Fabrication shops and shipyards cut long straight edges in steel plate. By hand the edge wanders and has to be ground. They need a portable powered carriage that carries one oxy-fuel torch at an even speed, along plate or a track. One person carries it to the job and sets the cut line, nozzle height and bevel. It works over hot, dirty plate, near sparks, and must stay put when stopped.

It runs on the shops' existing track, which has two grooves 143 mm apart, 2.5 mm deep, for wheels 5 mm wide. For circles it takes their radius rod on two M6 threads, 84 mm apart and 22 mm above the running surface. Hoses have 9/16-18 fittings, right-hand for oxygen and left-hand for fuel.

The maker is a welding-equipment machine shop. Tooling must pay for itself within the first year, and two fitters do all the assembly.

| Item | Target or limit |
|---|---|
| Volume | 600 a year |
| Works cost | 1,000 dollars or less |
| Plate | 12 to 25 mm steel |
| Travel speed | 120 to 1,000 mm/min, stepless, both ways |
| Speed during a cut | within 5 % of the setting |
| Drag of hoses and cord | 20 N |
| Cut line from carriage centre | 120 to 380 mm |
| Standing | unaided over that range, with 0.5 kg of hose on the torch |
| Bevel | 45° either way |
| Nozzle above running surface | 0 to 70 mm |
| Mass with torch | 20 kg or less |
| Stowed size | 700 × 450 × 450 mm |
| Supply | 115 V AC, 45 W running |
| Gas | oxygen 4 bar, acetylene 0.5 bar |

**Design reasoning**

**What the cut asks of the carriage**

Three cases size the machine.

- *Tipping.* Torch, holder, clamp and hose come to about 2.3 kg, hanging 380 mm from the centre line.
- *Pull.* Hose drag is 20 N. Rolling drag at 5 % of 188 N adds 9 N. On a 38 mm wheel radius, 29 N needs 1.1 N m at the axle.
- *Speed.* A 76 mm wheel rolls 239 mm a turn, so the axle turns at 0.5 to 4.2 rpm.

**Layout choices**

| Choice | Taken | Rejected | Why it loses |
|---|---|---|---|
| Body | cast iron | cast aluminium | some 4 kg lighter, so without a counterweight it is on the point of tipping at 380 mm, and it needs a heavier one |
| Reduction | two worms and a spur pair | one worm and the same 2:1 pair | needs a 580-tooth wheel, 580 mm across at module 1 |
| Speed control | centrifugal governor | series resistor | speed falls as drag rises |
| | | encoder and drive board | steadier when slow, but adds a sensor, a low-voltage supply and a bought drive to the cost; it lost on that, yet the 5 % needs it |
| Crossbar | 18 mm square | 18 mm round | droops 1.7 times as much and needs a key |

**Keeping it upright**

The treads end 73.4 mm from the centre line. With the torch at 380 mm, the 1.2 kg bar has its middle 118 mm out. If the rest is centred, the centre of mass without a counterweight lies at (1.2 × 118 + 2.3 × 380) / 17.7 = 57 mm. With 4 kg less body it would lie at 74 mm, at the very edge of the treads. So the housing is iron, and its wall on the side away from the torch is 14 mm thick against 6 mm on the torch's side. The extra 0.7 kg of wall, 74 mm out, balances the 0.5 kg heat shield, 97 mm out on the torch's side, and so centres the rest.

At the bar's left stop the clamp hangs 431 mm out and the bar's middle 169 mm. With the torch raised and its top leaning 45° outward, the torch has its middle about 531 mm out and the hose hangs at 620 mm. The centre of mass would lie at (1.2 × 169 + 0.5 × 431 + 1.3 × 531 + 0.5 × 620) / 17.7 = 80 mm, and the carriage would tip. So a 1.5 kg steel block is pinned to the bar's free end, 119 mm out on the other side:

- *Left stop, torch raised and leaning outward:* (1,419 − 1.5 × 119) / 19.2 = 65 mm.
- *Torch upright at 380 mm:* (1,016 − 1.5 × 170) / 19.2 = 40 mm.
- *Bar run in, block 449 mm out on the right:* (1.5 × 449 + 1.2 × 161 − 2.3 × 102) / 19.2 = 33 mm to the right.

Behind the axle the carriage tips without the block once the bar is more than 150 mm out, and at full reach it still tips with it. So two pins in the housing stop the turret 15° either way, and the bar stays on the left.

**From 5,600 rpm to a crawl**

Ratios of 29, 20 and 2 give 1,160:1. A motor range of 490 to 5,600 rpm then gives 101 to 1,153 mm/min. The worms' lead angles are 4.4° and 4.8°, below the 5.7° friction angle at a coefficient of 0.1, so they should hold the carriage at rest while the clutch is in. Grease and vibration can lower that friction; if a test shows creep, the motor needs a brake.

The 25 W motor gives 0.043 N m at full speed. With the worms at about 20 % together, 1.1 N m at the axle takes 1.1 / (1,160 × 0.20) = 0.005 N m. The governor throttles that surplus. The drive is rated 1.5 N m at the axle and 4 N m peak. The axle lies near the turret, so roughly 140 N rests on the knurled wheels. At a friction of 0.3 they pull 42 N before slipping. But the hoses pull at the torch, and 20 N at 380 mm turns the carriage with 7.6 N m. On bare plate the wheels resist with 42 × 0.0715 = 3.0 N m and a locked castor with at most 48 × 0.3 × 0.239 = 3.4 N m, so it slews. The housing needs a hose anchor near its centre line.

The first worm wheel is phenolic laminate, the second phosphor bronze, and the worms are C45 steel. The 48-tooth axle gear slides 9.5 mm on the axle and clears the pinion by 1.5 mm, so the carriage can be rolled by hand. A ball detent holds the clutch lever in either position.

**A dial that sets speed**

Two spring blades on the motor's tail carry the contacts and swing outward with speed. A fibre tip on the axis stops the inner blade, and the contacts part. The dial moves the tip by a three-start screw of 4.5 mm lead, 4.3 mm in just under one turn. The speed range uses 3.6 mm.

Tip travel goes with speed squared, which crowds the slow end. At 200 mm/min the tip is only 3.6 × (972 / 5,600)² = 0.11 mm from the standstill point. A drift of 0.05 mm there moves the speed by about a quarter. That misses the 5 %, so the encoder and drive board must replace the governor after all; their cost has to be worked out. The knob at the dial's centre is the screw's nut, and turning it in the dial resets the scale.

**Placing the nozzle**

The bar slides 330 mm through a guide 93 mm long. Its 560 mm length fits the stowage limit. At full reach, 385 mm from the guide, 23 N on the rack-cut section (13.5 × 18 mm) deflects it 23 × 385³ / (3 × 205,000 × 6,561) = 0.33 mm.

A split clamp gives tilt and bevel, each locked by a thumb screw. The holder is A356 aluminium because it hangs outside the wheels. A rack and pinion moves the torch 35 mm a turn. The brake spring presses with 111 N. With friction of 0.15 on two faces at about the pinion's radius, it holds 33 N against the 18 N of torch and hoses.

**Keeping the gases apart**

Each hose nipple holds a non-return valve. Oxygen passes a 0.6 mm jet and draws acetylene into a 1.8 mm throat. Cutting oxygen has its own tube. The bought nozzle, for 12 to 25 mm plate, sits on a cone with two sealing lands, and the preheat mixture enters between them.

**Making 600 a year**

A die for a body this size might cost 60,000 dollars, or 100 a carriage in the first year: a tenth of the cost aim. A sand pattern costs a small part of that, and iron can be cast from it.

| Pieces | Material | Process and what it asks |
|---|---|---|
| Housing, gear case, turret, clamp | cast iron | sand cast; draft, 1.5 mm machining stock, rounded corners |
| Torch holder | aluminium A356 | sand cast round a core, bored, slit |
| Reducer shafts, drive wheels | C45 | turned; bores and seats in few chuckings |
| Axle, clutch shaft | C45 | sawn, ground centreless; one diameter throughout |
| Gears, worms, pinions | C45, bronze, laminate | turned, then hobbed or threaded |
| Crossbar | C45 | sawn from cold-drawn square, racked |
| Levers, castor forks | S235 | laser cut, reamed |
| Counterweight | S235 | sawn from 60 mm square, bored |
| Bottom cover, heat shield | DC01 | laser cut, folded |
| Blades; slip rings | phosphor bronze; copper | laser cut; blades bent |
| Torch head | brass C360 | milled, drilled, brazed |
| Injector, bonnets, nozzle seat | brass C360 | turned |

Motor, switch, gland, bushes, ball plunger, nipples, non-return valves and nozzle are bought.

**Cord, hoses and heat**

The cord enters beside the dial, and no cable crosses a moving joint. A 2 A slow fuse, not yet drawn on its board, clears short circuits, and a cut-out on the motor's field switches off a stall. The hoses hang from the torch. The flame and the fuse board are both on the left, where the iron wall is only 6 mm thick. So a 3 mm steel shield stands 12 to 14 mm off the left flank, and a silicone mat lies on the bottom cover. The shield's face is 99.5 mm from the centre line, and with the torch at 120 mm the barrel clears it by 3 mm. It ends 18 mm short of the housing's rear, which lets the torch in to 102 mm.

**Building and opening it**

Bushes, turret stud, turret stops and detent go into the housing first. Motor, reducer and governor are built as one unit, lifted in from below and located by two dowels, which set the spur centres together with one in the gear case. Clutch, gear and wheels follow, and the axle is pushed through them from the side. Then come governor cover, dial, castors and bottom cover, then turret, bar, counterweight and torch, and last the heat shield. Four screws open the bottom for service.

**Check against the brief**

| Target | Verdict |
|---|---|
| 600 a year | the processes suit it; whether two fitters can assemble 600 is to be worked out from assembly times |
| Cost | not costed, and the tooling's payback in the first year is still to be worked out; sand patterns and laser-cut blanks serve both, the drive board adds to the cost |
| Plate 12 to 25 mm | nozzle is rated for it; to be tested |
| 120 to 1,000 mm/min | 101 to 1,153 by calculation, stepless by the dial, both ways by the reversing switch; to be tested |
| Within 5 % | missed at the slow end: 0.05 mm of drift exceeds it below about 430 mm/min; above that, to be tested |
| 20 N drag | 1.1 of 1.5 N m; missed on bare plate at full reach until the hoses are anchored; grip on the plate to be tested |
| Cut line 120 to 380 mm | met, 102 to 431 mm; the shield leaves 120 mm free |
| Standing | 40 of 73.4 mm with the torch upright at 380 mm, and 65 mm at the left stop with the torch raised and leaning outward, by estimate; to be tested |
| Bevel 45° | angle met: 64° with the nozzle outward, 128° inward with the bar run out. At 45° the nozzle meets the plate 161 mm beside the clamp, so inward cuts end at 270 mm from the centre line. Outward cuts start at about 275 mm, where a valve knob clears the turret's handwheel. The buyer must say whether these ranges will do |
| Nozzle 0 to 70 mm | met, 0 to 89 mm |
| 20 kg | about 18.7 kg by estimate; whether the speed drive, hose anchor and a carrying handle keep within the other 1.3 kg is to be checked |
| Stowed size | met, 634 × 377 × 395 mm with the counterweight |
| 115 V, 45 W | to be tested |
| Gas pressures and fittings | fittings met; flame to be tested |
| Hot, dirty plate, sparks | shield and mat are drawn; heat inside, and sparks and dirt through the wheel slots and vents, to be tested before release |
| Track | met: 143 mm apart, treads 5 mm wide and 4 mm proud |
| Radius rod | threads met; both wheels are fast on the axle, so one must slip or be lifted on a circle; to be tested, and if it upsets the speed, one wheel must run free |

I accept the layout's trade-offs, but neither the missed 5 % nor the points left open above. The outer governor blade is highly stressed at top speed, so its life must be tested before any carriage runs with the governor.

The speed drive, hose anchor, handle and fuse hold up release and are not yet in the model. The buyer's word on bevel cuts must also come before release.

design.py (build123d, millimetres) builds the pieces and their assembly, and ends with product, the parts list, where each made piece names the folder of its shop programs. Its other words: bodies: what moves as one, the first standing still; joins: how the copies of a body hold; joints: a tree, each at 0 in the pose drawn; stops: copies that meet at the end of a range; couples: gears, screws, belts and cables; followers: pushed along until they touch; rolls: how it runs on the floor; cables: drawn only; order: each copy with the way it comes from, and how far; show: about six seconds of the product at work; along: threaded on before the wire is fixed; beside: lies by the product; pushed: stays until it is moved on; bends: pressed aside as the other moves; in_place: wound, tied or threaded where it sits; yearly: how many are made in a year; spec: the ratings, loads, sizes and flows of such a product; drives: what moves each axis; tools: tool points with their payload. Part 1 of 4:

FILE: design.py
"""Portable oxy-fuel cutting carriage: governed series motor, double worm reducer, racked crossbar and machine torch."""

import functools
import math
from collections import namedtuple

from build123d import *


X, Y, Z = Vector(1, 0, 0), Vector(0, 1, 0), Vector(0, 0, 1)
RUN, PRESS = 0.05, 0.04  # a shaft lies this much under its bore to run, or over it to be pressed in
DOWEL_FIT = 0.02  # a hole that must keep a dowel is reamed this much under it
CLAMP_FIT, BRAZE = 0.03, 0.1  # play of a round in its split clamp, and of a small brazed joint
LEAD, SHOULDER = 0.4, 0.42  # lead-in chamfer of bores and shaft ends, and the least face that it leaves on a step
DRAFT, STOCK, BLEND = 1.5, 1.5, 2  # castings: draft, machining stock, and the radius in their corners
POINT = 0.3  # length of a 118 degree drill point, in diameters
COARSE = {2.5: 0.45, 3: 0.5, 4: 0.7, 5: 0.8, 6: 1, 8: 1.25, 10: 1.5}
CLEAR = {2.5: 2.9, 3: 3.4, 4: 4.5, 6: 6.6}

# A hole starts at "at" and runs "along". A seat is a spot face or counterbore: its floor lies at "at", and it is cleared "depth" above.
Hole = namedtuple("Hole", "kind d at along depth pitch", defaults=(0,))
# A turned piece, about z: its outline as (d, z) or (d, z, radius) from the lower end up, grooves (d, from, to), threads (d, pitch, from, to),
# bores (each an outline of its own, a list of such points), and knurls (d, from, to).
Turned = namedtuple("Turned", "outline grooves threads bores holes knurls", defaults=((),) * 5)
Gear = namedtuple("Gear", "module teeth z0 z1 shift helix", defaults=(0, 0))
Worm = namedtuple("Worm", "module pitch_d z0 z1")
Rack = namedtuple("Rack", "module pitch_line first last")


def polar(r, angle):
    return r * math.cos(math.radians(angle)), r * math.sin(math.radians(angle))


def hole(kind, d, at, along, depth, pitch=0):
    return Hole(kind, d, Vector(at), Vector(along).normalized(), depth, pitch or (COARSE[d] if kind == "tap" else 0))


def cross_hole(d, z, across, way=X):
    """A pin's hole right through a hub or shaft."""
    return hole("drill", d, Z * z + way * (across / 2), -way, across + 0.5)


def stepped(z, *steps, edge=LEAD):
    """The outline of a shaft from z up through steps (d, to), with every outer edge chamfered; a press seat starts with a taper."""
    points = []
    for k, (d, end) in enumerate(steps):
        below, above = steps[k - 1][0] if k else 0, steps[k + 1][0] if k + 1 < len(steps) else 0
        low, high = [min(edge, step - SHOULDER * (step > SHOULDER)) for step in ((d - below) / 2, (d - above) / 2)]
        points += [(d - 2 * low, z), (d, z + (low if low > 0.1 else 1))] if low > 0 else [(d, z)]
        points += [(d, end - (high if high > 0.1 else 1)), (d - 2 * high, end)] if high > 0 else [(d, end)]
        z = end
    return [p for p, q in zip(points, [None] + points) if q is None or math.dist(p, q) > 1e-6]


# ---------------------------------------------------------------- housing
HALF, END_Y, LEG_Y = 84.5, -190, -222  # in plan, at the rim
BACK_Y = 54
RIM_Z, DECK_Z, LEG_Z = 12, 118, 44
WALL, END_WALL, BODY_DRAFT, SHOULDER_R = 6, 8, 1, 4  # walls
HEAVY_WALL, HEAVY_WALL_Y = 14, (-54, -40)  # the side away from the torch offsets it, and thins toward its wheel
LEG_INNER = 59.5
SLOPE_Y, SLOPE_R = -100, 185  # the deck falls in an arc toward the dial end
RAMP_Y, RAMP = -142, 35  # the rim rises here so that the castors swing round
PANEL_HALF, PANEL_FLARE = 29.5, 10
INDEX_Y, INDEX_DROP = -165, STOCK  # a milled flat that takes the engraved index
PAD_HALF, PAD_Y, PAD_R, PAD_Z = 76, (-63, BACK_Y - 10), 15, 121
LUG_X, LUG_W, LUG_H, LUG_OUT = 42, 22, 20, 6  # pads for the radius rod
AXLE_Z, WHEEL_D, WHEEL_W, AXLE_D = 38, 76, 14, 12
TREAD_W, WHEEL_BODY_D = 5, 68  # the knurled tread stands out, and runs in the track's groove in line with its castor
AXLE_BOSS_X, WHEEL_RECESS = 76, (26, 1.2)  # the bush's flange lies in the recess
MOTOR_Z, MOTOR_FACE_Y, FOOT_Z, FOOT_Y = 78, -67, 110, (-130, -89)
FOOT_SCREWS = [(x, y) for x in (-13, 13) for y in (-95, -124)]
FOOT_SCREW_Z = 113.6
FOOT_DOWELS, DOWEL_OUT = [(0, -93), (0, -126)], 4  # with the gear case's dowel they set the spur pair's centres
COVER_Y, COVER_OPENING, COVER_D = -187, 44, 60
COVER_SCREWS = [polar(26, a) for a in (90, 210, 330)]
CLUTCH_X, CLUTCH_Z, CLUTCH_D, CLUTCH_BUSH_Y = 44, 80, 8, BACK_Y - 2.5
GLAND_X, GLAND_Z = -47, 77
CASTOR_X, CASTOR_Y, LOCK_Y, KEEPER_Z = 71.5, -211, -197, 60
STUD_D, STUD_PRESS, STUD_BOSS_Z = 12, 0.03, 110
BOTTOM_SCREWS = [(-18, BACK_Y - 10), (18, BACK_Y - 10), (-75, -131), (75, -131)]
SHIELD_POSTS, SHIELD_SEAT_X = [(-24, 84), (-134, 84)], 81.5  # on the torch's side
BOARD_AT, BOARD_HOLES = (-61.5, -80, 100), [(-39, -5), (39, -5)]
EARTH_AT = (-37, -166, 90)
SWITCH_TILT, SWITCH_X, PLATE_X, PLATE_SCREW = 14.5, -54.5, -71, 12.5
FACET = Plane((0, SLOPE_Y, DECK_Z - SLOPE_R), X, (0, *polar(1, 90 + SWITCH_TILT))).offset(SLOPE_R - 0.8)  # a milled flat under the switch
FACET_X, FACET_HALF, SWITCH_PANEL = (-90, -44), 20, 6.3

# ---------------------------------------------------------------- reducer, 29 x 20 x 2 = 1160 to 1
BACKLASH = 0.06  # off each wheel, in modules
MOTOR_D, MOTOR_L, MOTOR_SHAFT, PILOT_D = 62, 65, 6, 18
TIE_BOLTS = [polar(23, a) for a in (45, 225)]
EAR_X, EAR_T, EAR_DOWEL_X = 33, 6.5, 26.5  # a dowel through this ear clocks the case on the motor
WORM_1, WORM_2 = Worm(1, 13, -8, 8), Worm(1.25, 15, -9, 9)
lead_angle = lambda worm: math.degrees(math.asin(worm.module / worm.pitch_d))
worm_lead = lambda worm: math.pi * worm.module / math.cos(math.radians(lead_angle(worm)))
pitch_r = lambda gear: gear.module * (gear.teeth / math.cos(math.radians(gear.helix)) / 2 + gear.shift)
tip_d = lambda gear: round(2 * (pitch_r(gear) + gear.module), 1)
FIBRE_TEETH = Gear(WORM_1.module, 29, -3, 3, 0, lead_angle(WORM_1))
BRONZE_TEETH = Gear(WORM_2.module, 20, -4, 4, 0, lead_angle(WORM_2))
PINION_TEETH, AXLE_TEETH = Gear(1, 24, 0, 9), Gear(1, 48, 0, 8)
TOOTH_POINT_D = 4.2  # a countersink in each gap points the ends of the teeth that the clutch slides together
UPRIGHT_X, UPRIGHT_Y = -round(pitch_r(FIBRE_TEETH) + WORM_1.pitch_d / 2, 2), -43
OUTPUT_Y, OUTPUT_Z, OUTPUT_D = round(UPRIGHT_Y + pitch_r(BRONZE_TEETH) + WORM_2.pitch_d / 2, 2), 60, 8
SPUR_CENTRES = pitch_r(PINION_TEETH) + pitch_r(AXLE_TEETH) + 0.1  # opened for a backlash of 0.19
SPUR_ANGLE = 180 - math.degrees(math.asin((OUTPUT_Z - AXLE_Z) / SPUR_CENTRES))  # from the axle to the pinion
AXLE_Y = round(OUTPUT_Y - polar(SPUR_CENTRES, SPUR_ANGLE)[0], 2)
CASE_X, CASE_BACK_Y, CASE_Z, CASE_RELIEF = (-46, 21), 0, (34, 100), 11  # the relief clears the axle
CASE_PARTING = Plane.XY.offset(CASE_Z[1] + STOCK)
ROOM_X, ROOM_Y, ROOM_Z = (-39.5, 12), (MOTOR_FACE_Y + 5.5, CASE_BACK_Y - 5.5), 44  # 2.5 or more round the worm wheels
CASE_SEAT_X = (-44, 19)
LID_SCREWS = [(x, y) for x in (-42.7, 16.5) for y in (-50, -8)]
LID_DOWELS = [(-42.7, -35), (16.5, -29)]
LID_T, GASKET_T = 4, 0.5
LID_Z = CASE_Z[1] + 0.8 * GASKET_T  # the gasket is squeezed by a fifth; the case is packed with grease
PINION_X, GEAR_X, CLUTCH_TRAVEL = 22, 23, 9.5
GROOVE_D, GROOVE_Z, HUB_D, HUB_L, KEY_Z, KEY_D = 16, (13, 19.5), 28, 27, 23.2, 4
KEYWAY_W, FLAT_R, FLAT_W, SET_SCREW_Z = 4.2, 5, 8, -2
WHEEL_X = CASTOR_X + (TREAD_W - WHEEL_W) / 2

# ---------------------------------------------------------------- governor, along the motor's axis from its tail
BRUSH_PLATE, BRUSH_PLATE_R = (62, 29, 5), 4
BRUSH_PLATE_U, BRIDGE_SCREW_X, BRUSHES, BRUSH_D = 8, 27, [(-12.7, 0), (18.5, -8)], 7
RING_U, RING_T, INNER_RING, OUTER_RING = 19, 3, (13, 30), (35, 54)
DISC_U, DISC_PIN_U = (22, 27), 15.5
INNER_SCREWS, OUTER_SCREWS = [(6.5, -6.3), (6.5, 6.3), (-9, 0)], [(x, y) for x in (23, -23) for y in (-6.5, 6.5)]
BLADE_T, BLADE_R, BLADE_W, BLADE_H, FOOT_W = 0.3, 0.8, 5, 19, 18.4
# The inner blade leans outward by BLADE_LEAN, which closes the contacts. They part at 490 rpm with the tip 1.1 into
# its arm, and at 5600 rpm with the tip 2.5 clear of it; TIP_GAP is the middle of that stroke.
# While it governs, the arm pushes the tip outward, which takes up the lead screw's play.
BLADE_LEAN, TIP_GAP = 5, 0.7
WEIGHT_RING, WEIGHT_ANGLE = (30, 53), 110  # balances the blades
INNER_LEG, OUTER_LEG, CONTACT_U, CONTACT_HOLE = 12, 14, 16, 2.1
INNER_FOOT, OUTER_FOOT, ARM_END = (3.5, 9.5), (17.5, 25.4), -7
FOOT_BLEND = 2  # where the outer blade, which lifts off the disc, leaves its foot
INNER_SIDE = [(INNER_FOOT[0], 0), (INNER_LEG, 0), (INNER_LEG, BLADE_H), (ARM_END, BLADE_H)]
OUTER_SIDE = [(OUTER_LEG, BLADE_H), (OUTER_LEG, 0), (OUTER_FOOT[1], 0)]

# ---------------------------------------------------------------- speed dial, outward from the cover's seat
DIAL_D, SCALE_D, DIAL_U, SCALE_U, WEB_U = 68, 66, (3.5, 32), 18, (16, 22)
TICKS, TICK_STEP, TICK_CUTTER, TICK_DEPTH, TICK_LENGTHS = 35, 10, 1.5, 0.35, (7, 4.5)
SPIGOT_D, COVER_U, STOP_R, GUIDE_AF, GUIDE_PLAY = 20, 12, 24, 11, 0.15
KNOB_D, KNOB_U, LOCK_SCREW_AT = 34, 27, polar(20, -45)
KNOB_FACE, LOCK_WASHER = DIAL_U[1] + 0.2, (4.3, 12, 1)  # the knob's rim stands proud, so that the lock screw's washer clamps it
SCREW_U = (9, 22, 28, 35)  # the lead screw's hexagon, relief and thread
SCREW_D, SCREW_ROOT, NUT_BORE, SCREW_PITCH, SCREW_STARTS = 10, 8.2, 8.5, 1.5, 3  # Tr 10 x 4.5 P1.5
SCREW_LEAD = SCREW_PITCH * SCREW_STARTS
TIP_D, TIP_SOCKET = 6, 6

# ---------------------------------------------------------------- clutch, castors, shield
PLATE_T = 6  # levers and shifter
LEVER_L, LEVER_HUB, LEVER_NECK, LEVER_END = 43, 15, 8, 12
REAR_L, REAR_HUB, REAR_NECK, REAR_END = 60, 16, 12, 17  # the rear lever points inward
SHIFTER_L, SHIFTER_HUB, SHIFTER_NECK, SHIFTER_NOSE, SHIFTER_PIN = 30.4, 16, 4, 6, -50
SHIFTER_SWING = math.degrees(math.asin(CLUTCH_TRAVEL / 2 / SHIFTER_L))
SLEEVE_L, WASHER_T, WAVE_T, SERRATED_T = 34, 1.6, 0.5, 0.5
FRONT_LEVER_Y, REAR_LEVER_Y = COVER_Y - SLEEVE_L - WASHER_T - PLATE_T, CLUTCH_BUSH_Y + 2 + WASHER_T + 0.2
CLUTCH_STOP = (CLUTCH_X - REAR_L * 2 / 3, CLUTCH_Z + 9.9)  # the rear lever meets this pin with the gear in mesh
# A ball plunger in the back wall holds the clutch in or out, with about 12 N at the front lever and 8 N at the rear one
DETENT_R, DIMPLE_D, DETENT_GAP = 26, 3.6, 0.5
PLUNGER_D, PLUNGER_L, BALL_D, BALL_STROKE = 8, 16, 4.5, 1.5
DETENT = Vector(CLUTCH_X, REAR_LEVER_Y - DETENT_GAP, CLUTCH_Z) + (-X * DETENT_R).rotate(Axis.Y, -SHIFTER_SWING)
BALL_SUNK = BALL_STROKE + BALL_D * (math.sqrt(0.5) - 0.5) - DETENT_GAP - DIMPLE_D / 2  # how far it is pushed in when it sits in a dimple
CASTOR_D, CASTOR_TRAIL, CASTOR_W, CASTOR_PIN, STEM_D = 32, 22, 5, 5, 8
FORK_W, FORK_SLOT, FORK_TOP, CROWN_Z, FORK_CLEAR = 17, 5.4, 42, 34, 17.5
FORK_SIDE = [(19, FORK_TOP, 1), (-20.5, FORK_TOP, 4), (-34, 15, 7), (-21, 4, 7), (3, CROWN_Z, 6), (19, CROWN_Z, 1)]
NOTCH_D, NOTCH_DROP = 6.4, 0.8  # the lock screw's tip drops into a cone at each straight-ahead position
SHEET_T, SHEET_R = 3, 3
SHIELD_X, SHIELD_Y, SHIELD_Z, SHIELD_DEPTH, POST_L = 99.5, (-176, BACK_Y - 18), (24, 108), 14.5, 15  # it ends short of the torch
SHIELD_RELIEF = SHEET_R + SHEET_T + 1
BOTTOM_HALF, BOTTOM_FLAP, WHEEL_SLOT, VENT = 83, 48, (20, 64, 2), (4, 28)
WHEEL_SLOTS = [(s * WHEEL_X, AXLE_Y) for s in (-1, 1)]
VENTS = [(x, 26) for x in (-24, -16, -8, 0, 8, 16, 24)]
FLAP = Plane((0, RAMP_Y - 2, RIM_Z - SHEET_T), X, (0, *polar(1, 90 - RAMP)))
BARRIER = (128, 80, 1.5)
SWITCH_PLATE = (13, 32, 1)
BOARD = (86, 22, 1.6)
PLUGS, PLUG_PITCH, PLUG_H = [(-28, 5), (-13, 5), (2, 5)], 7.92, 17  # mains, motor, governor

# ---------------------------------------------------------------- turret and crossbar, from the top of the pad
SWIVEL_POSE = 2
DOME_D, DOME_H, NUT_SEAT_Z = 70, 29, 27.5
GUIDE_HALF, GUIDE_Y, GUIDE_H = 46.5, (2.5, 33.5), 31
TURRET_SWING, TURRET_STOP_D, TURRET_STOP_R = 15, 4, 41  # two pins in the pad meet the guide's side, and keep the bar on the left
TURRET_STOPS = [polar(TURRET_STOP_R, 90 + s * (90 + TURRET_SWING - math.degrees(math.asin((GUIDE_Y[0] - TURRET_STOP_D / 2) / TURRET_STOP_R)))) for s in (-1, 1)]
SWIVEL_RANGE = [-TURRET_SWING - SWIVEL_POSE, TURRET_SWING - SWIVEL_POSE]
BAR, BAR_Y, BAR_Z, BAR_X, BAR_ENDS, END_D = 18, 18, 15, (-154, 356), (-184, 376), 16
CROSS_RANGE = [-265, 65]  # between two stop screws under the bar
COUNTER_L, COUNTER_W, COUNTER_LOW = 55, 60, 12  # 1.5 kg on the bar's free end; it rises from the bar, so that it clears the pad
COUNTER_PIN, COUNTER_PIN_X = (4, 2 * COUNTER_LOW), BAR_X[1] + 10
BAR_PLAY, GIB_T, GIB_R, GIB_W, GIB_LIP = 0.15, 1.5, 1.2, 15, 6
BAR_RACK = Rack(2, BAR / 2 - 2, -24, 56)
CROSS_TEETH = Gear(BAR_RACK.module, 10, 0, 14, 0.45)
CROSS_Y = BAR_Y + BAR_RACK.pitch_line + pitch_r(CROSS_TEETH)
CROSS_BOSS_D, CROSS_BOSS_H, NECK_D, NECK_H, POCKET_D, POCKET_H = 36, 27, 18, 41, 27, 21
THUMB_AT, THUMB_BOSS_D, THUMB_SEAT_Z, GIB_SCREW_L = (36, 13), 12, GUIDE_H + 1.5, 8
HANDWHEEL_D, HANDWHEEL_T, HANDWHEEL_HUB, HANDWHEEL_PIN = 57, 8, 23, 7
SCALLOPS, SCALLOP_D, SCALLOP_DEPTH, DISH = 24, 5, 1.8, (26, 47, 4)

# ---------------------------------------------------------------- angle clamp, from the bar's axis; torch holder, from its stud on the barrel's axis
CLAMP_HALF, CLAMP_WEB, CLAMP_FACE, RISE, SLIT = 12, 11, 14, 25, 1.5
LOW_BOSS, HIGH_BOSS, BEVEL_D = 25, 28, 19  # jaws 4.5 thick, which the thumb screws close easily
LOW_EAR_Z, HIGH_EAR_Z, EAR_D, LOW_SEAT, HIGH_SEAT = -18, 43, 16, 9.5, 10.5
CLAMP_X, REACH_Y = BAR_X[0] - CLAMP_HALF - 0.5, 42
BARREL_D, BARREL_WALL, BARREL_L, BARREL_BELOW = 34.9, 1.2, 232, 64
SLEEVE_D, SLEEVE_BORE, SLEEVE_Z = 45, 35, (-26, 47)
COLLAR_D, COLLAR_H = 48, 7
RIB_X, RIB_HALF, FLANGE_X, FLANGE_HALF, FLANGE_Z = -27.5, 8.5, 28, 12.5, (-22, 41)
PINCH_X, PINCH_Z, PINCH_SEAT = 23, (-11, 30), 10.5
RACK_W, RACK_H, RACK_SCREWS = 8, 5, (7, BARREL_L - 6)
TORCH_RACK = Rack(0.8, -(BARREL_D / 2 + RACK_H - 0.8), -20, 61)
LIFT_TEETH = Gear(TORCH_RACK.module, 14, -11, 5, 0.3)
LIFT_X = TORCH_RACK.pitch_line - pitch_r(LIFT_TEETH)
LIFT_BOSS_D, LIFT_BOSS_Y, LIFT_POCKET, SPRING_SEAT_Y = 22, (-12, 36), 14, 20
BRAKE_SPRING = dict(wire=1.8, outer=13, active_coils=4, free_length=23, fitted_length=17)

# ---------------------------------------------------------------- torch head, from the top of the barrel
SPIGOT, SPIGOT_L = BARREL_D - 2 * BARREL_WALL - 2 * BRAZE, 15  # brazed in the tube's bore as drawn
HEAD_D, HEAD_H, LUG_TOP, NOSE_Y, NOTCH_R = 37, 38, 19, -20.8, 3.2
COLUMN_X, COLUMN_Y, SIDE_X = 18, -6, 26
SPLAY, PREHEAT_Z, CUT_TILT, CUT_Z, VALVE_FACE, CUT_FACE_HALF = 15, 10, 45, 23, 13, 10.5
LUG_PLAN = [(11, -12.6, 0), (13.2, NOSE_Y, 0), (29.6, -16.4, 1), (21.6, 13.5, 3), (9, 19, 15)]
UPPER_PLAN = [(9.5, NOSE_Y, 2), (9.5, -14, 4), (SIDE_X, -14, 7.5), (SIDE_X, 2, 7.5)]
TUBE_D, TUBE_WALL, MIX_Y, SOCKET = 6, 1, 9, 6
# The injector's jet meters 0.8 m3/h of oxygen at 4 bar and draws the fuel into the throat. With that flow the six preheat holes
# hold the mixture at 0.1 bar, well under the fuel's 0.5, however far the oxygen valve is opened
JET_D, THROAT_D, PREHEAT_D, PORT_D, FUEL_Z = 0.6, 1.8, 1, 2.5, 3.5
INJECTOR_AF, INJECTOR_Z, INJECTOR_SEAL_Z = 10, (-18.2, 5), (-12.8, -11.4)  # from the top of the lugs
PLUG_D, PLUG_L, PLUG_SUNK, STUB_D, STUB_L = 4, 4, 0.5, 10, 7
SEAT_TOP, SEAT_END, CONE, NOZZLE_THREAD = 14, -23, (14, 8, 12), (22, 1.5)
GALLERY_D, GALLERY_Z = 16.5, (4, 8)  # from the cone's mouth: a ring between its two sealing lands
MIX_HOLE_D, MIX_HOLE_Y = 2.8, 7.4  # it opens into the gallery, 1 clear of the inner land
BARREL_VENT = (3, SEAT_TOP + 6)  # behind the rack: it vents the barrel for brazing, and shows a leaking tube
NUT_AF, FLATS_Z, NOZZLE_L, BONNET_AF, VALVE_LIFT = 27, (-10, -1), 33, 14, 2  # the seat has flats of the nut's size for a second spanner
GLAND_BORE, SEAL_GROOVE, KNOB_SEAT = 6.5, 4.9, 5.5  # the O-ring is squeezed by a sixth
SEAT_Z, SEAL_Z, KNOB_Z = -16.4, (9, 10.4), (19, 28)  # along a valve, from the head's face
VALVES = [Plane((s * COLUMN_X, COLUMN_Y, PREHEAT_Z), Z, (*polar(1, s * SPLAY - 90), 0)).offset(VALVE_FACE) for s in (-1, 1)]
VALVES.append(Plane((0, COLUMN_Y, CUT_Z), X, (0, *polar(1, 180 - CUT_TILT))).offset(VALVE_FACE))


# ================================================================ features, for use inside BuildPart
def pilot(h):
    """Diameter and depth of the drill that goes before a tap or reamer."""
    if h.kind == "tap":
        return math.floor((h.d - h.pitch) * 10 + 0.51) / 10, h.depth + 2 * h.pitch
    return round(h.d - (0.2 if h.d < 13.1 else 0.5), 1), h.depth + 1


def spin(points, plane=Plane.XY, mode=Mode.ADD):
    """Revolves a closed half section (d, z) or (d, z, radius) about the plane's normal."""
    with BuildSketch(Plane(plane.origin, plane.x_dir, -plane.y_dir)) as section:
        with BuildLine():
            for a, b in zip(points, points[1:] + points[:1]):
                ends = (a[0] / 2, a[1]), (b[0] / 2, b[1])
                if math.dist(*ends) > 1e-6:
                    RadiusArc(*ends, -b[2]) if len(b) > 2 else Line(*ends)
        make_face()
    revolve(section.sketch, Axis(plane.origin, plane.z_dir), mode=mode)


def rod(d, start, end, at=(0, 0, 0), along=Z, mode=Mode.ADD, draft=0):
    """A cylinder along a line through at; with draft it narrows toward its end."""
    small = d - 2 * abs(end - start) * math.tan(math.radians(draft))
    spin([(0, start), (d, start), (small, end), (0, end)], Plane(at, z_dir=along), mode)


def block(xs, ys, zs, mode=Mode.ADD):
    with Locations((sum(xs) / 2, sum(ys) / 2, sum(zs) / 2)):
        Box(abs(xs[1] - xs[0]), abs(ys[1] - ys[0]), abs(zs[1] - zs[0]), mode=mode)


def outline(corners, plane=Plane.XY):
    """A sketch through corners (u, v) or (u, v, fillet radius)."""
    with BuildSketch(plane) as sketch:
        with BuildLine():
            Polyline(*[c[:2] for c in corners], close=True)
        make_face()
        for c in corners:
            if len(c) > 2 and c[2]:
                fillet(sketch.vertices().sort_by_distance((*c[:2], 0))[0], c[2])
    return sketch.sketch


def rounded(us, vs, r, plane=Plane.XY):
    return outline([(us[0], vs[0], r), (us[1], vs[0], r), (us[1], vs[1], r), (us[0], vs[1], r)], plane)


def mirrored(half):
    return half + [(-x, y, r) for x, y, r in reversed(half)]


def hexagon(af, start, end, mode=Mode.ADD):
    with BuildSketch(Plane.XY.offset(start)) as six:
        RegularPolygon(af / 2, 6, major_radius=False)
    extrude(six.sketch, end - start, mode=mode)


def inside_corners(part):
    """The edges along which two faces meet in a hollow."""
    normals = {}
    for face in part.faces():
        for edge in face.edges():
            normals.setdefault(edge, []).append(face.normal_at(edge @ 0.5))
    return [e for e, n in normals.items() if len(n) == 2 and n[0].dot(n[1]) < 0.95 and part.is_inside(e @ 0.5 + (n[0] - n[1]).normalized() * 0.2)]


def drill(holes):
    for h in holes:
        if h.kind == "seat":
            wall = [(0, -h.depth), (h.d, -h.depth), (h.d, 0), (0, 0)]
        elif h.kind == "sink":
            wall = [(0, 0), (h.d, 0), (0, h.d / 2)]
        elif h.kind in ("drill", "flat"):
            wall = [(0, -1), (h.d, -1), (h.d, h.depth), (0, h.depth + POINT * h.d * (h.kind == "drill"))]
        else:
            d, depth = pilot(h)
            mouth = [(0, -1), (h.d + 2 * LEAD, -1), (h.d + 2 * LEAD, 0), (h.d, LEAD)] if h.kind == "ream" else [(0, -1), (h.d, -1)]
            wall = [*mouth, (h.d, h.depth), (d, h.depth), (d, depth), (0, depth + POINT * d)]
        spin(wall, Plane(h.at, z_dir=h.along), Mode.SUBTRACT)


def turn(piece, mode=Mode.ADD):
    spin([(0, piece.outline[0][1]), *piece.outline, (0, piece.outline[-1][1])], mode=mode)
    for d, start, end in piece.grooves:
        spin([(d, start), (200, start), (200, end), (d, end)], mode=Mode.SUBTRACT)
    for wall in piece.bores:
        spin([(0, wall[0][1]), *wall, (0, wall[-1][1])], mode=Mode.SUBTRACT)
    drill(piece.holes)


def turned(piece):
    with BuildPart() as part:
        turn(piece)
    return part.part


def cut_teeth(gear):
    """Involute teeth at 20 degrees; one stands on +x half way up."""
    m, z, helix = gear.module, gear.teeth, math.radians(gear.helix)
    r, pressure = m * z / 2 / math.cos(helix), math.atan(math.tan(math.radians(20)) / math.cos(helix))
    base, root, out = r * math.cos(pressure), r + m * (gear.shift - 1.25), tip_d(gear) / 2 + 0.05
    involute = lambda a: math.tan(a) - a
    half = lambda q: math.degrees((math.pi / 2 + 2 * gear.shift * math.tan(math.radians(20)) - BACKLASH) / z + involute(pressure) - involute(math.acos(min(base / q, 1))))
    radii = [max(base, root) + (out - max(base, root)) * (k / 4) ** 1.5 for k in range(5)]
    twist = math.degrees((gear.z1 - gear.z0) * math.tan(helix) / r)
    with BuildSketch(Plane.XY.offset(gear.z0)) as gaps:
        with BuildLine():
            for k in range(z):
                a, b = 360 * k / z - twist / 2, 360 * (k + 1) / z - twist / 2
                Spline([polar(q, a - half(q)) for q in radii])
                Line(polar(out, a - half(out)), polar(out, a + half(out)))
                Spline([polar(q, a + half(q)) for q in radii])
                feet = [(radii[0], half(radii[0]))] + [(root, half(root))] * (root < base)
                Polyline(*[polar(q, a + w) for q, w in feet], *[polar(q, b - w) for q, w in reversed(feet)])
        make_face()
    waste = Face(Wire.make_circle(out + 1, Plane.XY.offset(gear.z0)), [gaps.sketch.face().outer_wire()])
    high = (0, 0, gear.z1 - gear.z0)
    add(Solid.extrude_linear_with_rotation(waste, (0, 0, gear.z0), high, twist) if twist else Solid.extrude(waste, high), mode=Mode.SUBTRACT)


def tooth_gap(module, over=0.2):
    """The gap of a 20 degree rack or worm, as (height over the pitch line, half width)."""
    return [(h, module * (math.pi / 4 + BACKLASH / 2) + h * math.tan(math.radians(20))) for h in (-1.25 * module, module + over)]


def lead_gap(inside):
    """The gap of the lead screw's or its nut's 30 degree thread, as (radius, half width) from the root outward."""
    r = SCREW_D / 2 - SCREW_PITCH / 4
    return [(r - h if inside else r + h, SCREW_PITCH / 4 + RUN / 2 + h * math.tan(math.radians(15))) for h in (SCREW_ROOT / 2 - r, SCREW_PITCH / 4 + 0.2)]


def cut_helix(gap, pitch, z0, z1, starts=1, phase=0):
    """A right-hand thread whose gap, given as (radius, half width) at its root and its mouth, passes +x at z = phase."""
    (root, narrow), (mouth, wide) = gap
    lead = pitch * starts
    section = outline([(root, -narrow), (mouth, -wide), (mouth, wide), (root, narrow)], Plane.XZ)
    one_turn = Solid.sweep(section.face(), Wire([Edge.make_helix(lead, lead, (root + mouth) / 2)]), is_frenet=True)
    for k in range(math.floor((z0 - phase - wide - lead) / pitch) + 1, math.ceil((z1 - phase + wide) / pitch)):
        add(Pos(0, 0, phase + k * pitch) * one_turn, mode=Mode.SUBTRACT)


def cut_worm(worm):
    cut_helix([(worm.pitch_d / 2 + h, half) for h, half in tooth_gap(worm.module)], worm_lead(worm), worm.z0, worm.z1)


def cut_rack(rack, plane):
    """Gaps along the plane's x, open toward its y; one lies on x = 0."""
    (low, narrow), (high, wide) = tooth_gap(rack.module)
    line = abs(rack.pitch_line)
    with BuildSketch(plane) as gaps:
        with Locations([(k * math.pi * rack.module, line) for k in range(rack.first, rack.last + 1)]):
            Polygon((-narrow, low), (narrow, low), (wide, high), (-wide, high), align=None)
    extrude(gaps.sketch, BAR, both=True, mode=Mode.SUBTRACT)


def strip(corners, t, r, plane):
    """The section of a bent strip from the corners of its outside, which turns left: inner radius r."""
    points = [Vector(c) for c in corners]
    normals = [Z.cross(b - a).normalized() for a, b in zip(points, points[1:])]
    shifts = [normals[0], *[(p + q) / (1 + p.dot(q)) for p, q in zip(normals, normals[1:])], normals[-1]]
    bent = lambda k: 0 < k < len(points) - 1
    outer = [(p.X, p.Y, (r + t) * bent(k)) for k, p in enumerate(points)]
    inner = [((p + s * t).X, (p + s * t).Y, r * bent(k)) for k, (p, s) in enumerate(zip(points, shifts))]
    return outline(outer + inner[::-1], plane)


def flat_holes(d, places, plane=Plane.XY, reach=10):
    with BuildSketch(plane) as holes:
        with Locations(places):
            Circle(d / 2)
    extrude(holes.sketch, reach, both=True, mode=Mode.SUBTRACT)


# ================================================================ housing and its covers
BOARD_PLANE = Plane(BOARD_AT, Y, -Z)
HOUSING_HOLES = [
    *[hole("tap", 4, (x, y, RIM_Z), Z, 12) for x, y in BOTTOM_SCREWS],
    *[hole("ream", 12, (s * CASTOR_X, CASTOR_Y, LEG_Z), Z, 11) for s in (-1, 1)],
    *[hole("drill", 8.5, (s * CASTOR_X, CASTOR_Y, LEG_Z), Z, 24) for s in (-1, 1)],
    *[hole("tap", 6, (s * CASTOR_X, LOCK_Y, LEG_Z), Z, 18) for s in (-1, 1)],
    *[hole("tap", 3, BOARD_PLANE.from_local_coords(p), Z, 7) for p in BOARD_HOLES],
    hole("tap", 4, EARTH_AT, Z, 8.5),
    *[hole("ream", 3.03, (x, y, FOOT_Z), Z, DOWEL_OUT + 0.5) for x, y in FOOT_DOWELS],
    *[hole("flat", CLEAR[6], (s * CASTOR_X, LOCK_Y, 94), -Z, 35) for s in (-1, 1)],
    *[hole("seat", 7.6, (x, y, FOOT_SCREW_Z), -Z, 5) for x, y in FOOT_SCREWS],
    *[hole("drill", CLEAR[4], (x, y, FOOT_SCREW_Z), -Z, 6) for x, y in FOOT_SCREWS],
    hole("ream", STUD_D, (0, 0, PAD_Z), -Z, 17),
    *[hole("drill", TURRET_STOP_D, (x, y, PAD_Z), -Z, 10) for x, y in TURRET_STOPS],
    hole("seat", COVER_D + 1, (0, COVER_Y, MOTOR_Z), Y, 4),
    hole("bore", COVER_OPENING, (0, COVER_Y, MOTOR_Z), Y, 8),
    *[hole("tap", 3, (x, COVER_Y, MOTOR_Z + z), Y, 9.5) for x, z in COVER_SCREWS],
    hole("seat", 22, (GLAND_X, COVER_Y, GLAND_Z), Y, 4),
    hole("tap", 16, (GLAND_X, COVER_Y, GLAND_Z), Y, 10, 1.5),
    hole("seat", 17, (CLUTCH_X, COVER_Y, CLUTCH_Z), Y, 4),
    hole("ream", 12, (CLUTCH_X, COVER_Y, CLUTCH_Z), Y, 9),
    *[hole("tap", 4, (s * CASTOR_X, LEG_Y + 0.8, KEEPER_Z), Y, 8) for s in (-1, 1)],
    hole("seat", 18, (CLUTCH_X, CLUTCH_BUSH_Y, CLUTCH_Z), -Y, 3),
    hole("ream", 12, (CLUTCH_X, CLUTCH_BUSH_Y, CLUTCH_Z), -Y, 11),
    hole("drill", 4, (CLUTCH_STOP[0], BACK_Y - 1, CLUTCH_STOP[1]), -Y, 8),
    hole("tap", PLUNGER_D, (DETENT.X, BACK_Y - 1, DETENT.Z), -Y, 19),
    *[hole("tap", 6, (s * LUG_X, BACK_Y + LUG_OUT, RIM_Z + LUG_H / 2), -Y, 14.5) for s in (-1, 1)],
    *[hole("seat", 13, (-SHIELD_SEAT_X, y, z), X, 2) for y, z in SHIELD_POSTS],
    *[hole("tap", 6, (-SHIELD_SEAT_X, y, z), X, 16) for y, z in SHIELD_POSTS],
    hole("ream", 18, (HALF - 0.5, AXLE_Y, AXLE_Z), -X, 2 * HALF + 1),
    hole("drill", 12.2, FACET.from_local_coords((SWITCH_X, 0)), -FACET.z_dir, 7.5),
    *[hole("tap", 3, FACET.from_local_coords((PLATE_X, s * PLATE_SCREW)), -FACET.z_dir, 7.5) for s in (-1, 1)],
]


def under_deck(drop):
    """All that lies under the deck's line, lowered by drop."""
    with BuildPart() as body:
        with BuildSketch(Plane.YZ):
            with BuildLine():
                r = SLOPE_R - drop
                nose = Vector(SLOPE_Y, DECK_Z - SLOPE_R) + Vector(polar(r, 135))
                Polyline(nose, (nose.X, -50), (BACK_Y + 10, -50), (BACK_Y + 10, DECK_Z - drop), (SLOPE_Y, DECK_Z - drop))
                RadiusArc((SLOPE_Y, DECK_Z - drop), nose, -r)
            make_face()
        extrude(amount=HALF + 10, both=True)
    return body.part


def starts_slope(edge):
    return abs(edge.center().Y - SLOPE_Y) < 0.01 and edge.length > HALF


def drafted(plan, top, bottom=RIM_Z - STOCK):
    return Solid.extrude_taper(plan(Plane.XY.offset(bottom)).face(), (0, 0, top - bottom), BODY_DRAFT, flip_inner=False)


@functools.cache
def housing_skin():
    """The outside of the casting, solid down to its parting."""
    corners = mirrored([(LEG_INNER, END_Y, 0), (LEG_INNER, LEG_Y, 0), (HALF, LEG_Y, 0), (HALF, BACK_Y, 0)])
    with BuildPart() as body:
        add(drafted(lambda plane: outline(corners, plane), DECK_Z + 5))
        add(under_deck(0), mode=Mode.INTERSECT)
        floor = body.faces().sort_by(Axis.Z)[0].edges()
        fillet([e for e in body.edges() if e not in floor and not starts_slope(e)], SHOULDER_R)
    with BuildPart() as panel:
        foot = PANEL_HALF + 30 * math.tan(math.radians(PANEL_FLARE))
        extrude(outline([(-foot, DECK_Z - 30), (foot, DECK_Z - 30), (PANEL_HALF, DECK_Z), (-PANEL_HALF, DECK_Z)], Plane.XZ.offset(-SLOPE_Y - 5)), 120, dir=-Y)
        add(drafted(lambda plane: rounded((-50, 50), (END_Y, 0), 0, plane), DECK_Z + 5), mode=Mode.INTERSECT)
        fillet([e for e in panel.edges() if e.center().Z > DECK_Z - 29 and e.center().Y < SLOPE_Y], 3)
    with BuildPart() as skin:
        add([body.part, panel.part])
        extrude(rounded((-PAD_HALF, PAD_HALF), PAD_Y, PAD_R, Plane.XY.offset(DECK_Z)), PAD_Z + STOCK - DECK_Z, dir=Z, taper=35)
        for x in (-LUG_X, LUG_X):
            add(drafted(lambda plane: rounded((x - LUG_W / 2, x + LUG_W / 2), (BACK_Y - 4, BACK_Y + LUG_OUT), 3, plane), RIM_Z + LUG_H))
        fillet(inside_corners(skin.part), BLEND)
    return skin.part


@functools.cache
def housing_room():
    """What the core leaves free: the inside, less its bosses, and the room under the legs."""
    (front, back), thin, thick = (END_Y + END_WALL, BACK_Y - WALL), HALF - WALL, HALF - HEAVY_WALL
    corners = [(-thin, front), (thick, front), (thick, HEAVY_WALL_Y[0]), (thin, HEAVY_WALL_Y[1]), (thin, back), (-thin, back)]
    with BuildPart() as room:
        add(drafted(lambda plane: outline(corners, plane), DECK_Z))
        add(under_deck(WALL), mode=Mode.INTERSECT)
        floor = room.faces().sort_by(Axis.Z)[0].edges()
        fillet([e for e in room.edges() if e not in floor and not starts_slope(e)], 3)
        extrude(rounded((-24, 24), (60, DECK_Z - WALL), 3, Plane.XZ.offset(-END_Y - END_WALL - 2.5)), SLOPE_Y - END_Y - 15, dir=Y)  # under the centre panel
        block((-20, 20), (FOOT_Y[0] - 2, FOOT_Y[1] + 2), (FOOT_Z - STOCK, DECK_Z), Mode.SUBTRACT)
        rod(26, DECK_Z, STUD_BOSS_Z - STOCK, mode=Mode.SUBTRACT, draft=5)
        fillet(room.edges(Select.LAST).sort_by(SortBy.LENGTH)[-1], BLEND)
        for s in (-1, 1):
            rod(30, HALF, AXLE_BOSS_X - STOCK, (0, AXLE_Y, AXLE_Z), X * s, Mode.SUBTRACT, 5)
        for x, y in BOTTOM_SCREWS:
            rod(14, DECK_Z, 0, (x, y, 0), mode=Mode.SUBTRACT, draft=0.5)
        for p in BOARD_HOLES:
            rod(11, -15, STOCK, BOARD_PLANE.from_local_coords(p), -Z, Mode.SUBTRACT, 3)
        extrude(rounded((SWITCH_X - 12, SWITCH_X + 12), (-17, 17), 2, FACET), SWITCH_PANEL, dir=-FACET.z_dir, mode=Mode.SUBTRACT)
        rod(13, -20, STOCK, EARTH_AT, -Z, Mode.SUBTRACT, 3)
        rod(22, BACK_Y, BACK_Y - 11, (CLUTCH_X, 0, CLUTCH_Z), Y, Mode.SUBTRACT, 5)
        for y, z in SHIELD_POSTS:
            rod(16, HALF, 71, (0, y, z), -X, Mode.SUBTRACT, 5)
        top = RAMP_Y - (LEG_Z - STOCK - RIM_Z) / math.tan(math.radians(RAMP))
        under = [(RAMP_Y + STOCK / math.tan(math.radians(RAMP)), RIM_Z - STOCK), (top, LEG_Z - STOCK), (LEG_Y - 15, LEG_Z - STOCK), (LEG_Y - 15, RIM_Z - STOCK)]
        extrude(outline(under, Plane.YZ), HALF + 15, both=True)
    return room.part


HOUSING_FLATS = [  # faces milled from below: x, y and z of what is taken off
    ((-HALF - 5, HALF + 5), (RAMP_Y - 5, BACK_Y + LUG_OUT + 5), (0, RIM_Z)),
    ((-HALF - 5, HALF + 5), (LEG_Y - 5, END_Y + 1), (RIM_Z, LEG_Z)),
    ((-21, 21), (FOOT_Y[0] - 3, FOOT_Y[1] + 3), (FOOT_Z - 2, FOOT_Z)),
]
HOUSING_SPOTS = [hole("seat", 28, (0, 0, STUD_BOSS_Z), Z, 2), hole("seat", 14, EARTH_AT, Z, 2), *[hole("seat", 11.5, BOARD_PLANE.from_local_coords(p), Z, 2) for p in BOARD_HOLES]]
INDEX_MARK = (END_Y + 5, END_Y + 17, 0.4)


def make_housing():
    with BuildPart() as housing:
        add(housing_skin())
        add(housing_room(), mode=Mode.SUBTRACT)
        for flat in HOUSING_FLATS:
            block(*flat, Mode.SUBTRACT)
        block((-AXLE_BOSS_X, AXLE_BOSS_X), (AXLE_Y - 16, AXLE_Y + 16), (RIM_Z, AXLE_Z + 16), Mode.SUBTRACT)
        block((-HALF, HALF), (PAD_Y[0], PAD_Y[1]), (PAD_Z, PAD_Z + 5), Mode.SUBTRACT)
        block((-40, 40), (END_Y - 5, INDEX_Y), (DECK_Z - INDEX_DROP, PAD_Z), Mode.SUBTRACT)
        start, end, deep = INDEX_MARK
        top = DECK_Z - INDEX_DROP
        extrude(outline([(-deep, top), (0, top - deep), (deep, top)], Plane.XZ.offset(-start)), end - start, dir=Y, mode=Mode.SUBTRACT)
        extrude(rounded(FACET_X, (-FACET_HALF, FACET_HALF), 0, FACET), 3, dir=FACET.z_dir, mode=Mode.SUBTRACT)
        drill([hole("sink", 2 * deep, (0, y, top), -Z, 0) for y in (start, end)] + HOUSING_SPOTS + HOUSING_HOLES)
    return housing.part


def make_bottom_cover():
    """In the frame of the housing; the flap follows the rising rim."""
    knee, low = FLAP.origin.Y, FLAP.origin.Z
    tip = FLAP.from_local_coords((0, -BOTTOM_FLAP))
    with BuildPart() as cover:
        extrude(strip([(tip.Y, tip.Z), (knee, low), (BACK_Y - 1, low)], SHEET_T, SHEET_R, Plane.YZ), BOTTOM_HALF, both=True)
        flat_holes(CLEAR[4], BOTTOM_SCREWS, Plane.XY.offset(low))
        with BuildSketch(Plane.XY.offset(low)):
            with Locations(WHEEL_SLOTS):
                RectangleRounded(*WHEEL_SLOT)
        with BuildSketch(FLAP):
            with Locations([(x, -along) for x, along in VENTS]):
                SlotOverall(VENT[1], VENT[0], rotation=90)
        extrude(amount=SHEET_T + 1, both=True, mode=Mode.SUBTRACT)
    return cover.part


def make_heat_barrier():
    with BuildPart() as barrier:
        with BuildSketch():
            RectangleRounded(*BARRIER[:2], 6)
        extrude(amount=BARRIER[2])
    return barrier.part


def make_heat_shield():
    """Lying on its outer face: x along the travel, y up, flanges toward the housing."""
    (y0, y1), (z0, z1) = SHIELD_Y, SHIELD_Z
    with BuildPart() as shield:
        ends = strip([(y0, SHIELD_DEPTH), (y0, 0), (y1, 0), (y1, SHIELD_DEPTH)], SHEET_T, SHEET_R, Plane.XZ.offset(-z0))
        extrude(ends, z1 - SHIELD_RELIEF - z0, dir=Y)
        top = strip([(z0, 0), (z1, 0), (z1, SHIELD_DEPTH)], SHEET_T, SHEET_R, Plane.YZ.offset(SHIELD_RELIEF + y0))
        extrude(top, y1 - y0 - 2 * SHIELD_RELIEF, dir=X)
        flat_holes(CLEAR[6], SHIELD_POSTS)
    return shield.part


def make_switch_plate():
    with BuildPart() as plate:
        with BuildSketch():
            RectangleRounded(*SWITCH_PLATE[:2], 1)
        extrude(amount=SWITCH_PLATE[2])
        flat_holes(CLEAR[3], [(0, -PLATE_SCREW), (0, PLATE_SCREW)])
    return plate.part


def make_board():
    with BuildPart() as board:
        with BuildSketch():
            Rectangle(*BOARD[:2])
        extrude(amount=BOARD[2])
        flat_holes(3.2, BOARD_HOLES)
        flat_holes(1.7, [(x + s * PLUG_PITCH / 2, y) for x, y in PLUGS for s in (-1, 1)])
    return board.part


# ================================================================ reducer
CASE_HOLES = [
    hole("seat", 16, (UPRIGHT_X, UPRIGHT_Y, ROOM_Z), -Z, STOCK + 0.5),
    hole("ream", 10, (UPRIGHT_X, UPRIGHT_Y, ROOM_Z), -Z, 4.5),
    *[hole("tap", 3, (x, y, CASE_Z[1]), -Z, 8) for x, y in LID_SCREWS],
    *[hole("ream", 3, (x, y, CASE_Z[1]), -Z, 6) for x, y in LID_DOWELS],
    hole("ream", PILOT_D, (0, MOTOR_FACE_Y, MOTOR_Z), Y, 8),
    *[hole("tap", 4, (x, MOTOR_FACE_Y, MOTOR_Z + z), Y, 8) for x, z in TIE_BOLTS],
    hole("ream", 3, (EAR_DOWEL_X, MOTOR_FACE_Y, MOTOR_Z), Y, EAR_T + 1),
    hole("seat", 18, (CASE_SEAT_X[0], OUTPUT_Y, OUTPUT_Z), X, 3),
    hole("seat", 18, (CASE_SEAT_X[1], OUTPUT_Y, OUTPUT_Z), -X, 3),
    hole("ream", 12, (CASE_SEAT_X[1], OUTPUT_Y, OUTPUT_Z), -X, 66),
]


def gear_case_room():
    with BuildPart() as room:
        extrude(rounded(ROOM_X, ROOM_Y, 6, CASE_PARTING), CASE_Z[1] + STOCK - ROOM_Z + 1, dir=-Z, taper=1)
        fillet(room.faces().sort_by(Axis.Z)[0].edges(), 4)
        rod(15.4, ROOM_Z - 2, ROOM_Z + STOCK, (UPRIGHT_X, UPRIGHT_Y, 0), mode=Mode.SUBTRACT, draft=10)
    return room.part


def gear_case_skin():
    (left, right), front, ear = CASE_X, MOTOR_FACE_Y - STOCK - 1, MOTOR_FACE_Y + EAR_T
    corners = [(left, front, 5), (EAR_X, front, 3.5), (EAR_X, ear, 3.5), (right, ear, 1), (right, CASE_BACK_Y, 5), (left, CASE_BACK_Y, 5)]
    with BuildPart() as case:
        extrude(outline(corners, CASE_PARTING), CASE_Z[1] + STOCK - CASE_Z[0], dir=-Z, taper=1)
        fillet(case.faces().sort_by(Axis.Z)[0].edges(), BLEND)
        split(bisect_by=Plane((0, CASE_BACK_Y - CASE_RELIEF, CASE_Z[0]), X, Y - Z), keep=Keep.BOTTOM)
    return case.part


def make_gear_case():
    with BuildPart() as case:
        add(gear_case_skin())
        add(gear_case_room(), mode=Mode.SUBTRACT)
        split(bisect_by=Plane.XY.offset(CASE_Z[1]), keep=Keep.BOTTOM)
        split(bisect_by=Plane.XZ.offset(-MOTOR_FACE_Y), keep=Keep.BOTTOM)
        drill(CASE_HOLES)
    return case.part


LID_HOLES = [hole("ream", 10, (UPRIGHT_X, UPRIGHT_Y, 0), Z, LID_T + 1), *[hole("ream", 3.03, (x, y, 0), Z, LID_T + 1) for x, y in LID_DOWELS], *[hole("drill", CLEAR[3], (x, y, 0), Z, LID_T + 0.5) for x, y in LID_SCREWS]]


def lid_plan():
    return rounded((CASE_X[0] - 1, CASE_X[1]), (MOTOR_FACE_Y + 0.5, CASE_BACK_Y), 5)


def make_gear_case_lid():
    with BuildPart() as lid:
        extrude(lid_plan(), LID_T, dir=Z)
        drill(LID_HOLES)
    return lid.part


def make_gasket():
    with BuildPart() as gasket:
        extrude(lid_plan(), GASKET_T, dir=Z)
        extrude(rounded(ROOM_X, ROOM_Y, 6), GASKET_T, dir=Z, mode=Mode.SUBTRACT)
        flat_holes(CLEAR[3], LID_SCREWS + LID_DOWELS)
    return gasket.part


worm_d = lambda worm: worm.pitch_d + 2 * worm.module
MOTOR_WORM = Turned(stepped(-17, (10, WORM_1.z0), (worm_d(WORM_1), WORM_1.z1)), holes=[hole("ream", MOTOR_SHAFT, (0, 0, -17), Z, 26), cross_hole(2, -13, 10, Y)])
FIBRE_WHEEL = Turned(stepped(FIBRE_TEETH.z0, (tip_d(FIBRE_TEETH), FIBRE_TEETH.z1), (16, 12)), holes=[hole("ream", 8, (0, 0, 12), -Z, 16), cross_hole(2.5, 8, 16)])
BRONZE_WHEEL = Turned(stepped(BRONZE_TEETH.z0, (tip_d(BRONZE_TEETH), BRONZE_TEETH.z1), (16, 13)), holes=[hole("ream", OUTPUT_D, (0, 0, 13), -Z, 18), cross_hole(3, 9, 16)])
PINION = Turned(stepped(0, (tip_d(PINION_TEETH), PINION_TEETH.z1), (16, 18)), holes=[hole("ream", OUTPUT_D, (0, 0, 18), -Z, 19), cross_hole(3, 14, 16)])
FIBRE_Z = MOTOR_Z - OUTPUT_Z  # along the worm shaft, from the middle of its worm
WORM_SHAFT = Turned(
    stepped(ROOM_Z - 3.5 - OUTPUT_Z, (6 - RUN, ROOM_Z + 2 - OUTPUT_Z), (11, WORM_2.z0), (worm_d(WORM_2), WORM_2.z1), (11, FIBRE_Z + FIBRE_TEETH.z0), (8 - RUN, LID_Z - 2.25 - OUTPUT_Z), (6 - RUN, CASE_Z[1] + LID_T - OUTPUT_Z)),
    holes=[cross_hole(2.5, FIBRE_Z + 8, 8, -Y)],
)
OUTPUT_SHAFT = Turned(stepped(CASE_SEAT_X[0] - 5, (14, CASE_SEAT_X[0] - 2.1), (OUTPUT_D - RUN, PINION_X + 18)), holes=[cross_hole(3, UPRIGHT_X + 9, 8), cross_hole(3, PINION_X + 14, 8)])
AXLE_GEAR = Turned(
    stepped(0, (tip_d(AXLE_TEETH), AXLE_TEETH.z1), (HUB_D, HUB_L)),
    grooves=[(GROOVE_D, *GROOVE_Z)],
    holes=[hole("ream", AXLE_D, (0, 0, HUB_L), -Z, HUB_L + 1), hole("ream", KEY_D - DOWEL_FIT, (HUB_D / 2, 0, KEY_Z), -X, HUB_D + 1)],
)
KEYWAY = (GEAR_X + KEY_Z, GEAR_X + KEY_Z + CLUTCH_TRAVEL)
AXLE = Turned(stepped(-HALF + 1, (AXLE_D - RUN, HALF - 1), edge=0.8))
SET_SCREW_X = WHEEL_X + SET_SCREW_Z
DRIVE_WHEEL = Turned(
    stepped(-WHEEL_W / 2, (WHEEL_BODY_D, WHEEL_W / 2 - TREAD_W), (WHEEL_D, WHEEL_W / 2), edge=0.6),
    bores=[[(WHEEL_RECESS[0], WHEEL_W / 2), (WHEEL_RECESS[0], WHEEL_W / 2 - WHEEL_RECESS[1])]],
    holes=[
        hole("ream", AXLE_D, (0, 0, -WHEEL_W / 2), Z, WHEEL_W + 1),
        hole("flat", CLEAR[6], (WHEEL_BODY_D / 2, 0, SET_SCREW_Z), -X, 16),
        hole("tap", 6, (WHEEL_BODY_D / 2 - 16, 0, SET_SCREW_Z), -X, 14.5),
    ],
    knurls=[(WHEEL_D, WHEEL_W / 2 - TREAD_W, WHEEL_W / 2)],
)
tooth_points = lambda gear, z, along: [hole("sink", TOOTH_POINT_D, (*polar(pitch_r(gear), 360 * (k + 0.5) / gear.teeth), z), along, 0) for k in range(gear.teeth)]
PINION_POINTS, AXLE_POINTS = tooth_points(PINION_TEETH, PINION_TEETH.z1, -Z), tooth_points(AXLE_TEETH, AXLE_TEETH.z0, Z)


def geared(blank, teeth, points=()):
    with BuildPart() as part:
        turn(blank)
        cut_worm(teeth) if isinstance(teeth, Worm) else cut_teeth(teeth)
        drill(points)
    return part.part


def make_motor_worm():
    return geared(MOTOR_WORM, WORM_1)


def make_fibre_wheel():
    return geared(FIBRE_WHEEL, FIBRE_TEETH)


def make_worm_shaft():
    return geared(WORM_SHAFT, WORM_2)


def make_bronze_wheel():
    return geared(BRONZE_WHEEL, BRONZE_TEETH)


def make_output_shaft():
    return turned(OUTPUT_SHAFT)


def make_pinion():
    return geared(PINION, PINION_TEETH, PINION_POINTS)


def make_axle_gear():
    return geared(AXLE_GEAR, AXLE_TEETH, AXLE_POINTS)


def make_axle():
    """The gear's pin runs in a slot right through, and drives on both sides."""
    with BuildPart() as axle:
        turn(AXLE)
        for z in (-SET_SCREW_X, SET_SCREW_X):
            block((FLAT_R, AXLE_D), (-AXLE_D, AXLE_D), (z - FLAT_W / 2, z + FLAT_W / 2), Mode.SUBTRACT)
        with BuildSketch(Plane.YZ):
            with Locations((0, sum(KEYWAY) / 2)):
                SlotCenterToCenter(CLUTCH_TRAVEL, KEYWAY_W, rotation=90)
        extrude(amount=AXLE_D, both=True, mode=Mode.SUBTRACT)
    return axle.part


def make_drive_wheel():
    return turned(DRIVE_WHEEL)

# ================================================================ governor and dial
BRUSH_PLATE_HOLES = [
    hole(kind, d, (x, y, BRUSH_PLATE[2]), -Z, BRUSH_PLATE[2] + 0.5)
    for kind, d, places in (("flat", 14, [(0, 0)]), ("drill", CLEAR[3], [(-BRIDGE_SCREW_X, 0), (BRIDGE_SCREW_X, 0)]), ("drill", BRUSH_D + 0.1, BRUSHES))
    for x, y in places
]
GOVERNOR_DISC = Turned(
    stepped(12, (12, DISC_U[0]), (OUTER_RING[1], DISC_U[1])),
    holes=[hole("ream", MOTOR_SHAFT, (0, 0, 12), Z, 10), cross_hole(2, DISC_PIN_U, 12), *[hole("drill", CLEAR[2.5], (x, y, DISC_U[1]), -Z, 5.5) for x, y in INNER_SCREWS + OUTER_SCREWS]],
)
ring_holes = lambda places: [hole("tap", 2.5, (x, y, RING_T), -Z, RING_T + 1) for x, y in places]


def make_brush_plate():
    with BuildPart() as plate:
        with BuildSketch():
            RectangleRounded(*BRUSH_PLATE[:2], BRUSH_PLATE_R)
        extrude(amount=BRUSH_PLATE[2])
        drill(BRUSH_PLATE_HOLES)
    return plate.part


def make_governor_disc():
    return turned(GOVERNOR_DISC)


def slip_ring(diameters, screws):
    with BuildPart() as ring:
        rod(diameters[1], 0, RING_T)
        rod(diameters[0], 0, RING_T, mode=Mode.SUBTRACT)
        drill(ring_holes(screws))
    return ring.part


def make_inner_slip_ring():
    return slip_ring(INNER_RING, INNER_SCREWS)


def make_outer_slip_ring():
    return slip_ring(OUTER_RING, OUTER_SCREWS)


def blade(corners, foot, screws, blend=0):
    with BuildPart() as spring:
        extrude(strip(corners, BLADE_T, BLADE_R, Plane.XZ), BLADE_W / 2, both=True)
        block(foot, (-FOOT_W / 2, FOOT_W / 2), (0, BLADE_T))
        if blend:
            fillet(inside_corners(spring.part), blend)
        flat_holes(CLEAR[2.5], screws[:2], reach=1)
        flat_holes(CONTACT_HOLE, [(0, CONTACT_U)], Plane.YZ, 30)
    return spring.part


def make_inner_blade():
    """Its arm reaches over to the axis, where the fibre tip stops it as it swings out."""
    return blade(INNER_SIDE, INNER_FOOT, INNER_SCREWS)


def make_outer_blade():
    return blade(OUTER_SIDE, OUTER_FOOT, OUTER_SCREWS, FOOT_BLEND)


def make_balance_weight():
    with BuildPart() as weight:
        with BuildSketch() as sector:
            Circle(WEIGHT_RING[1] / 2)
            Circle(WEIGHT_RING[0] / 2, mode=Mode.SUBTRACT)
            Polygon((0, 0), *[polar(WEIGHT_RING[1], 180 + s * WEIGHT_ANGLE / 2) for s in (-1, 0, 1)], align=None, mode=Mode.INTERSECT)
            fillet(sector.vertices(), 1)
        extrude(amount=BLADE_T)
        flat_holes(CLEAR[2.5], OUTER_SCREWS[2:])
    return weight.part


CLIP_U = WEB_U[1] + 1.4
GOVERNOR_COVER = Turned(
    stepped(-3, (COVER_OPENING - RUN, 0), (COVER_D, COVER_U), (28, WEB_U[0]), (SPIGOT_D - RUN, 26.5)),
    grooves=[(19, CLIP_U - 0.1, CLIP_U + 1.2)],
    bores=[[(41, -3), (41, 8)]],
    holes=[
        hole("drill", GUIDE_AF, (0, 0, 26.5), -Z, 20),
        *[hole("seat", 5.8, (x, y, 6), -Z, COVER_U - 6) for x, y in COVER_SCREWS],
        *[hole("drill", CLEAR[3], (x, y, 6), -Z, 6.5) for x, y in COVER_SCREWS],
        hole("drill", 3, (0, -STOP_R, COVER_U), -Z, 7),
    ],
)
DIAL = Turned(
    [(SCALE_D - 0.6, DIAL_U[0]), (SCALE_D, DIAL_U[0] + 0.3), (SCALE_D, SCALE_U), (DIAL_D, SCALE_U + 1), (DIAL_D, 25), (DIAL_D - 5, DIAL_U[1] - 3), (DIAL_D - 12, DIAL_U[1], 4)],
    bores=[[(COVER_D + 2, DIAL_U[0]), (COVER_D + 2, WEB_U[0])], [(KNOB_D + 0.8, DIAL_U[1]), (KNOB_D, DIAL_U[1] - LEAD), (KNOB_D, KNOB_U), (30, KNOB_U), (30, WEB_U[1])]],
    holes=[hole("ream", SPIGOT_D, (0, 0, WEB_U[0]), Z, 8), hole("drill", 3, (0, STOP_R, WEB_U[0]), Z, 7), hole("tap", 4, (*LOCK_SCREW_AT, DIAL_U[1]), -Z, 9.5)],
)
TICK_ANGLES = [90 + TICK_STEP * (k - TICKS // 2) for k in range(TICKS)]
TICK_R = SCALE_D / 2 + TICK_CUTTER / 2 - TICK_DEPTH
DIAL_KNOB = Turned(stepped(KNOB_U, (KNOB_D - RUN, KNOB_FACE), (18, 37)), holes=[hole("drill", NUT_BORE, (0, 0, 37), -Z, 13)], knurls=[(18, 34, 37)])
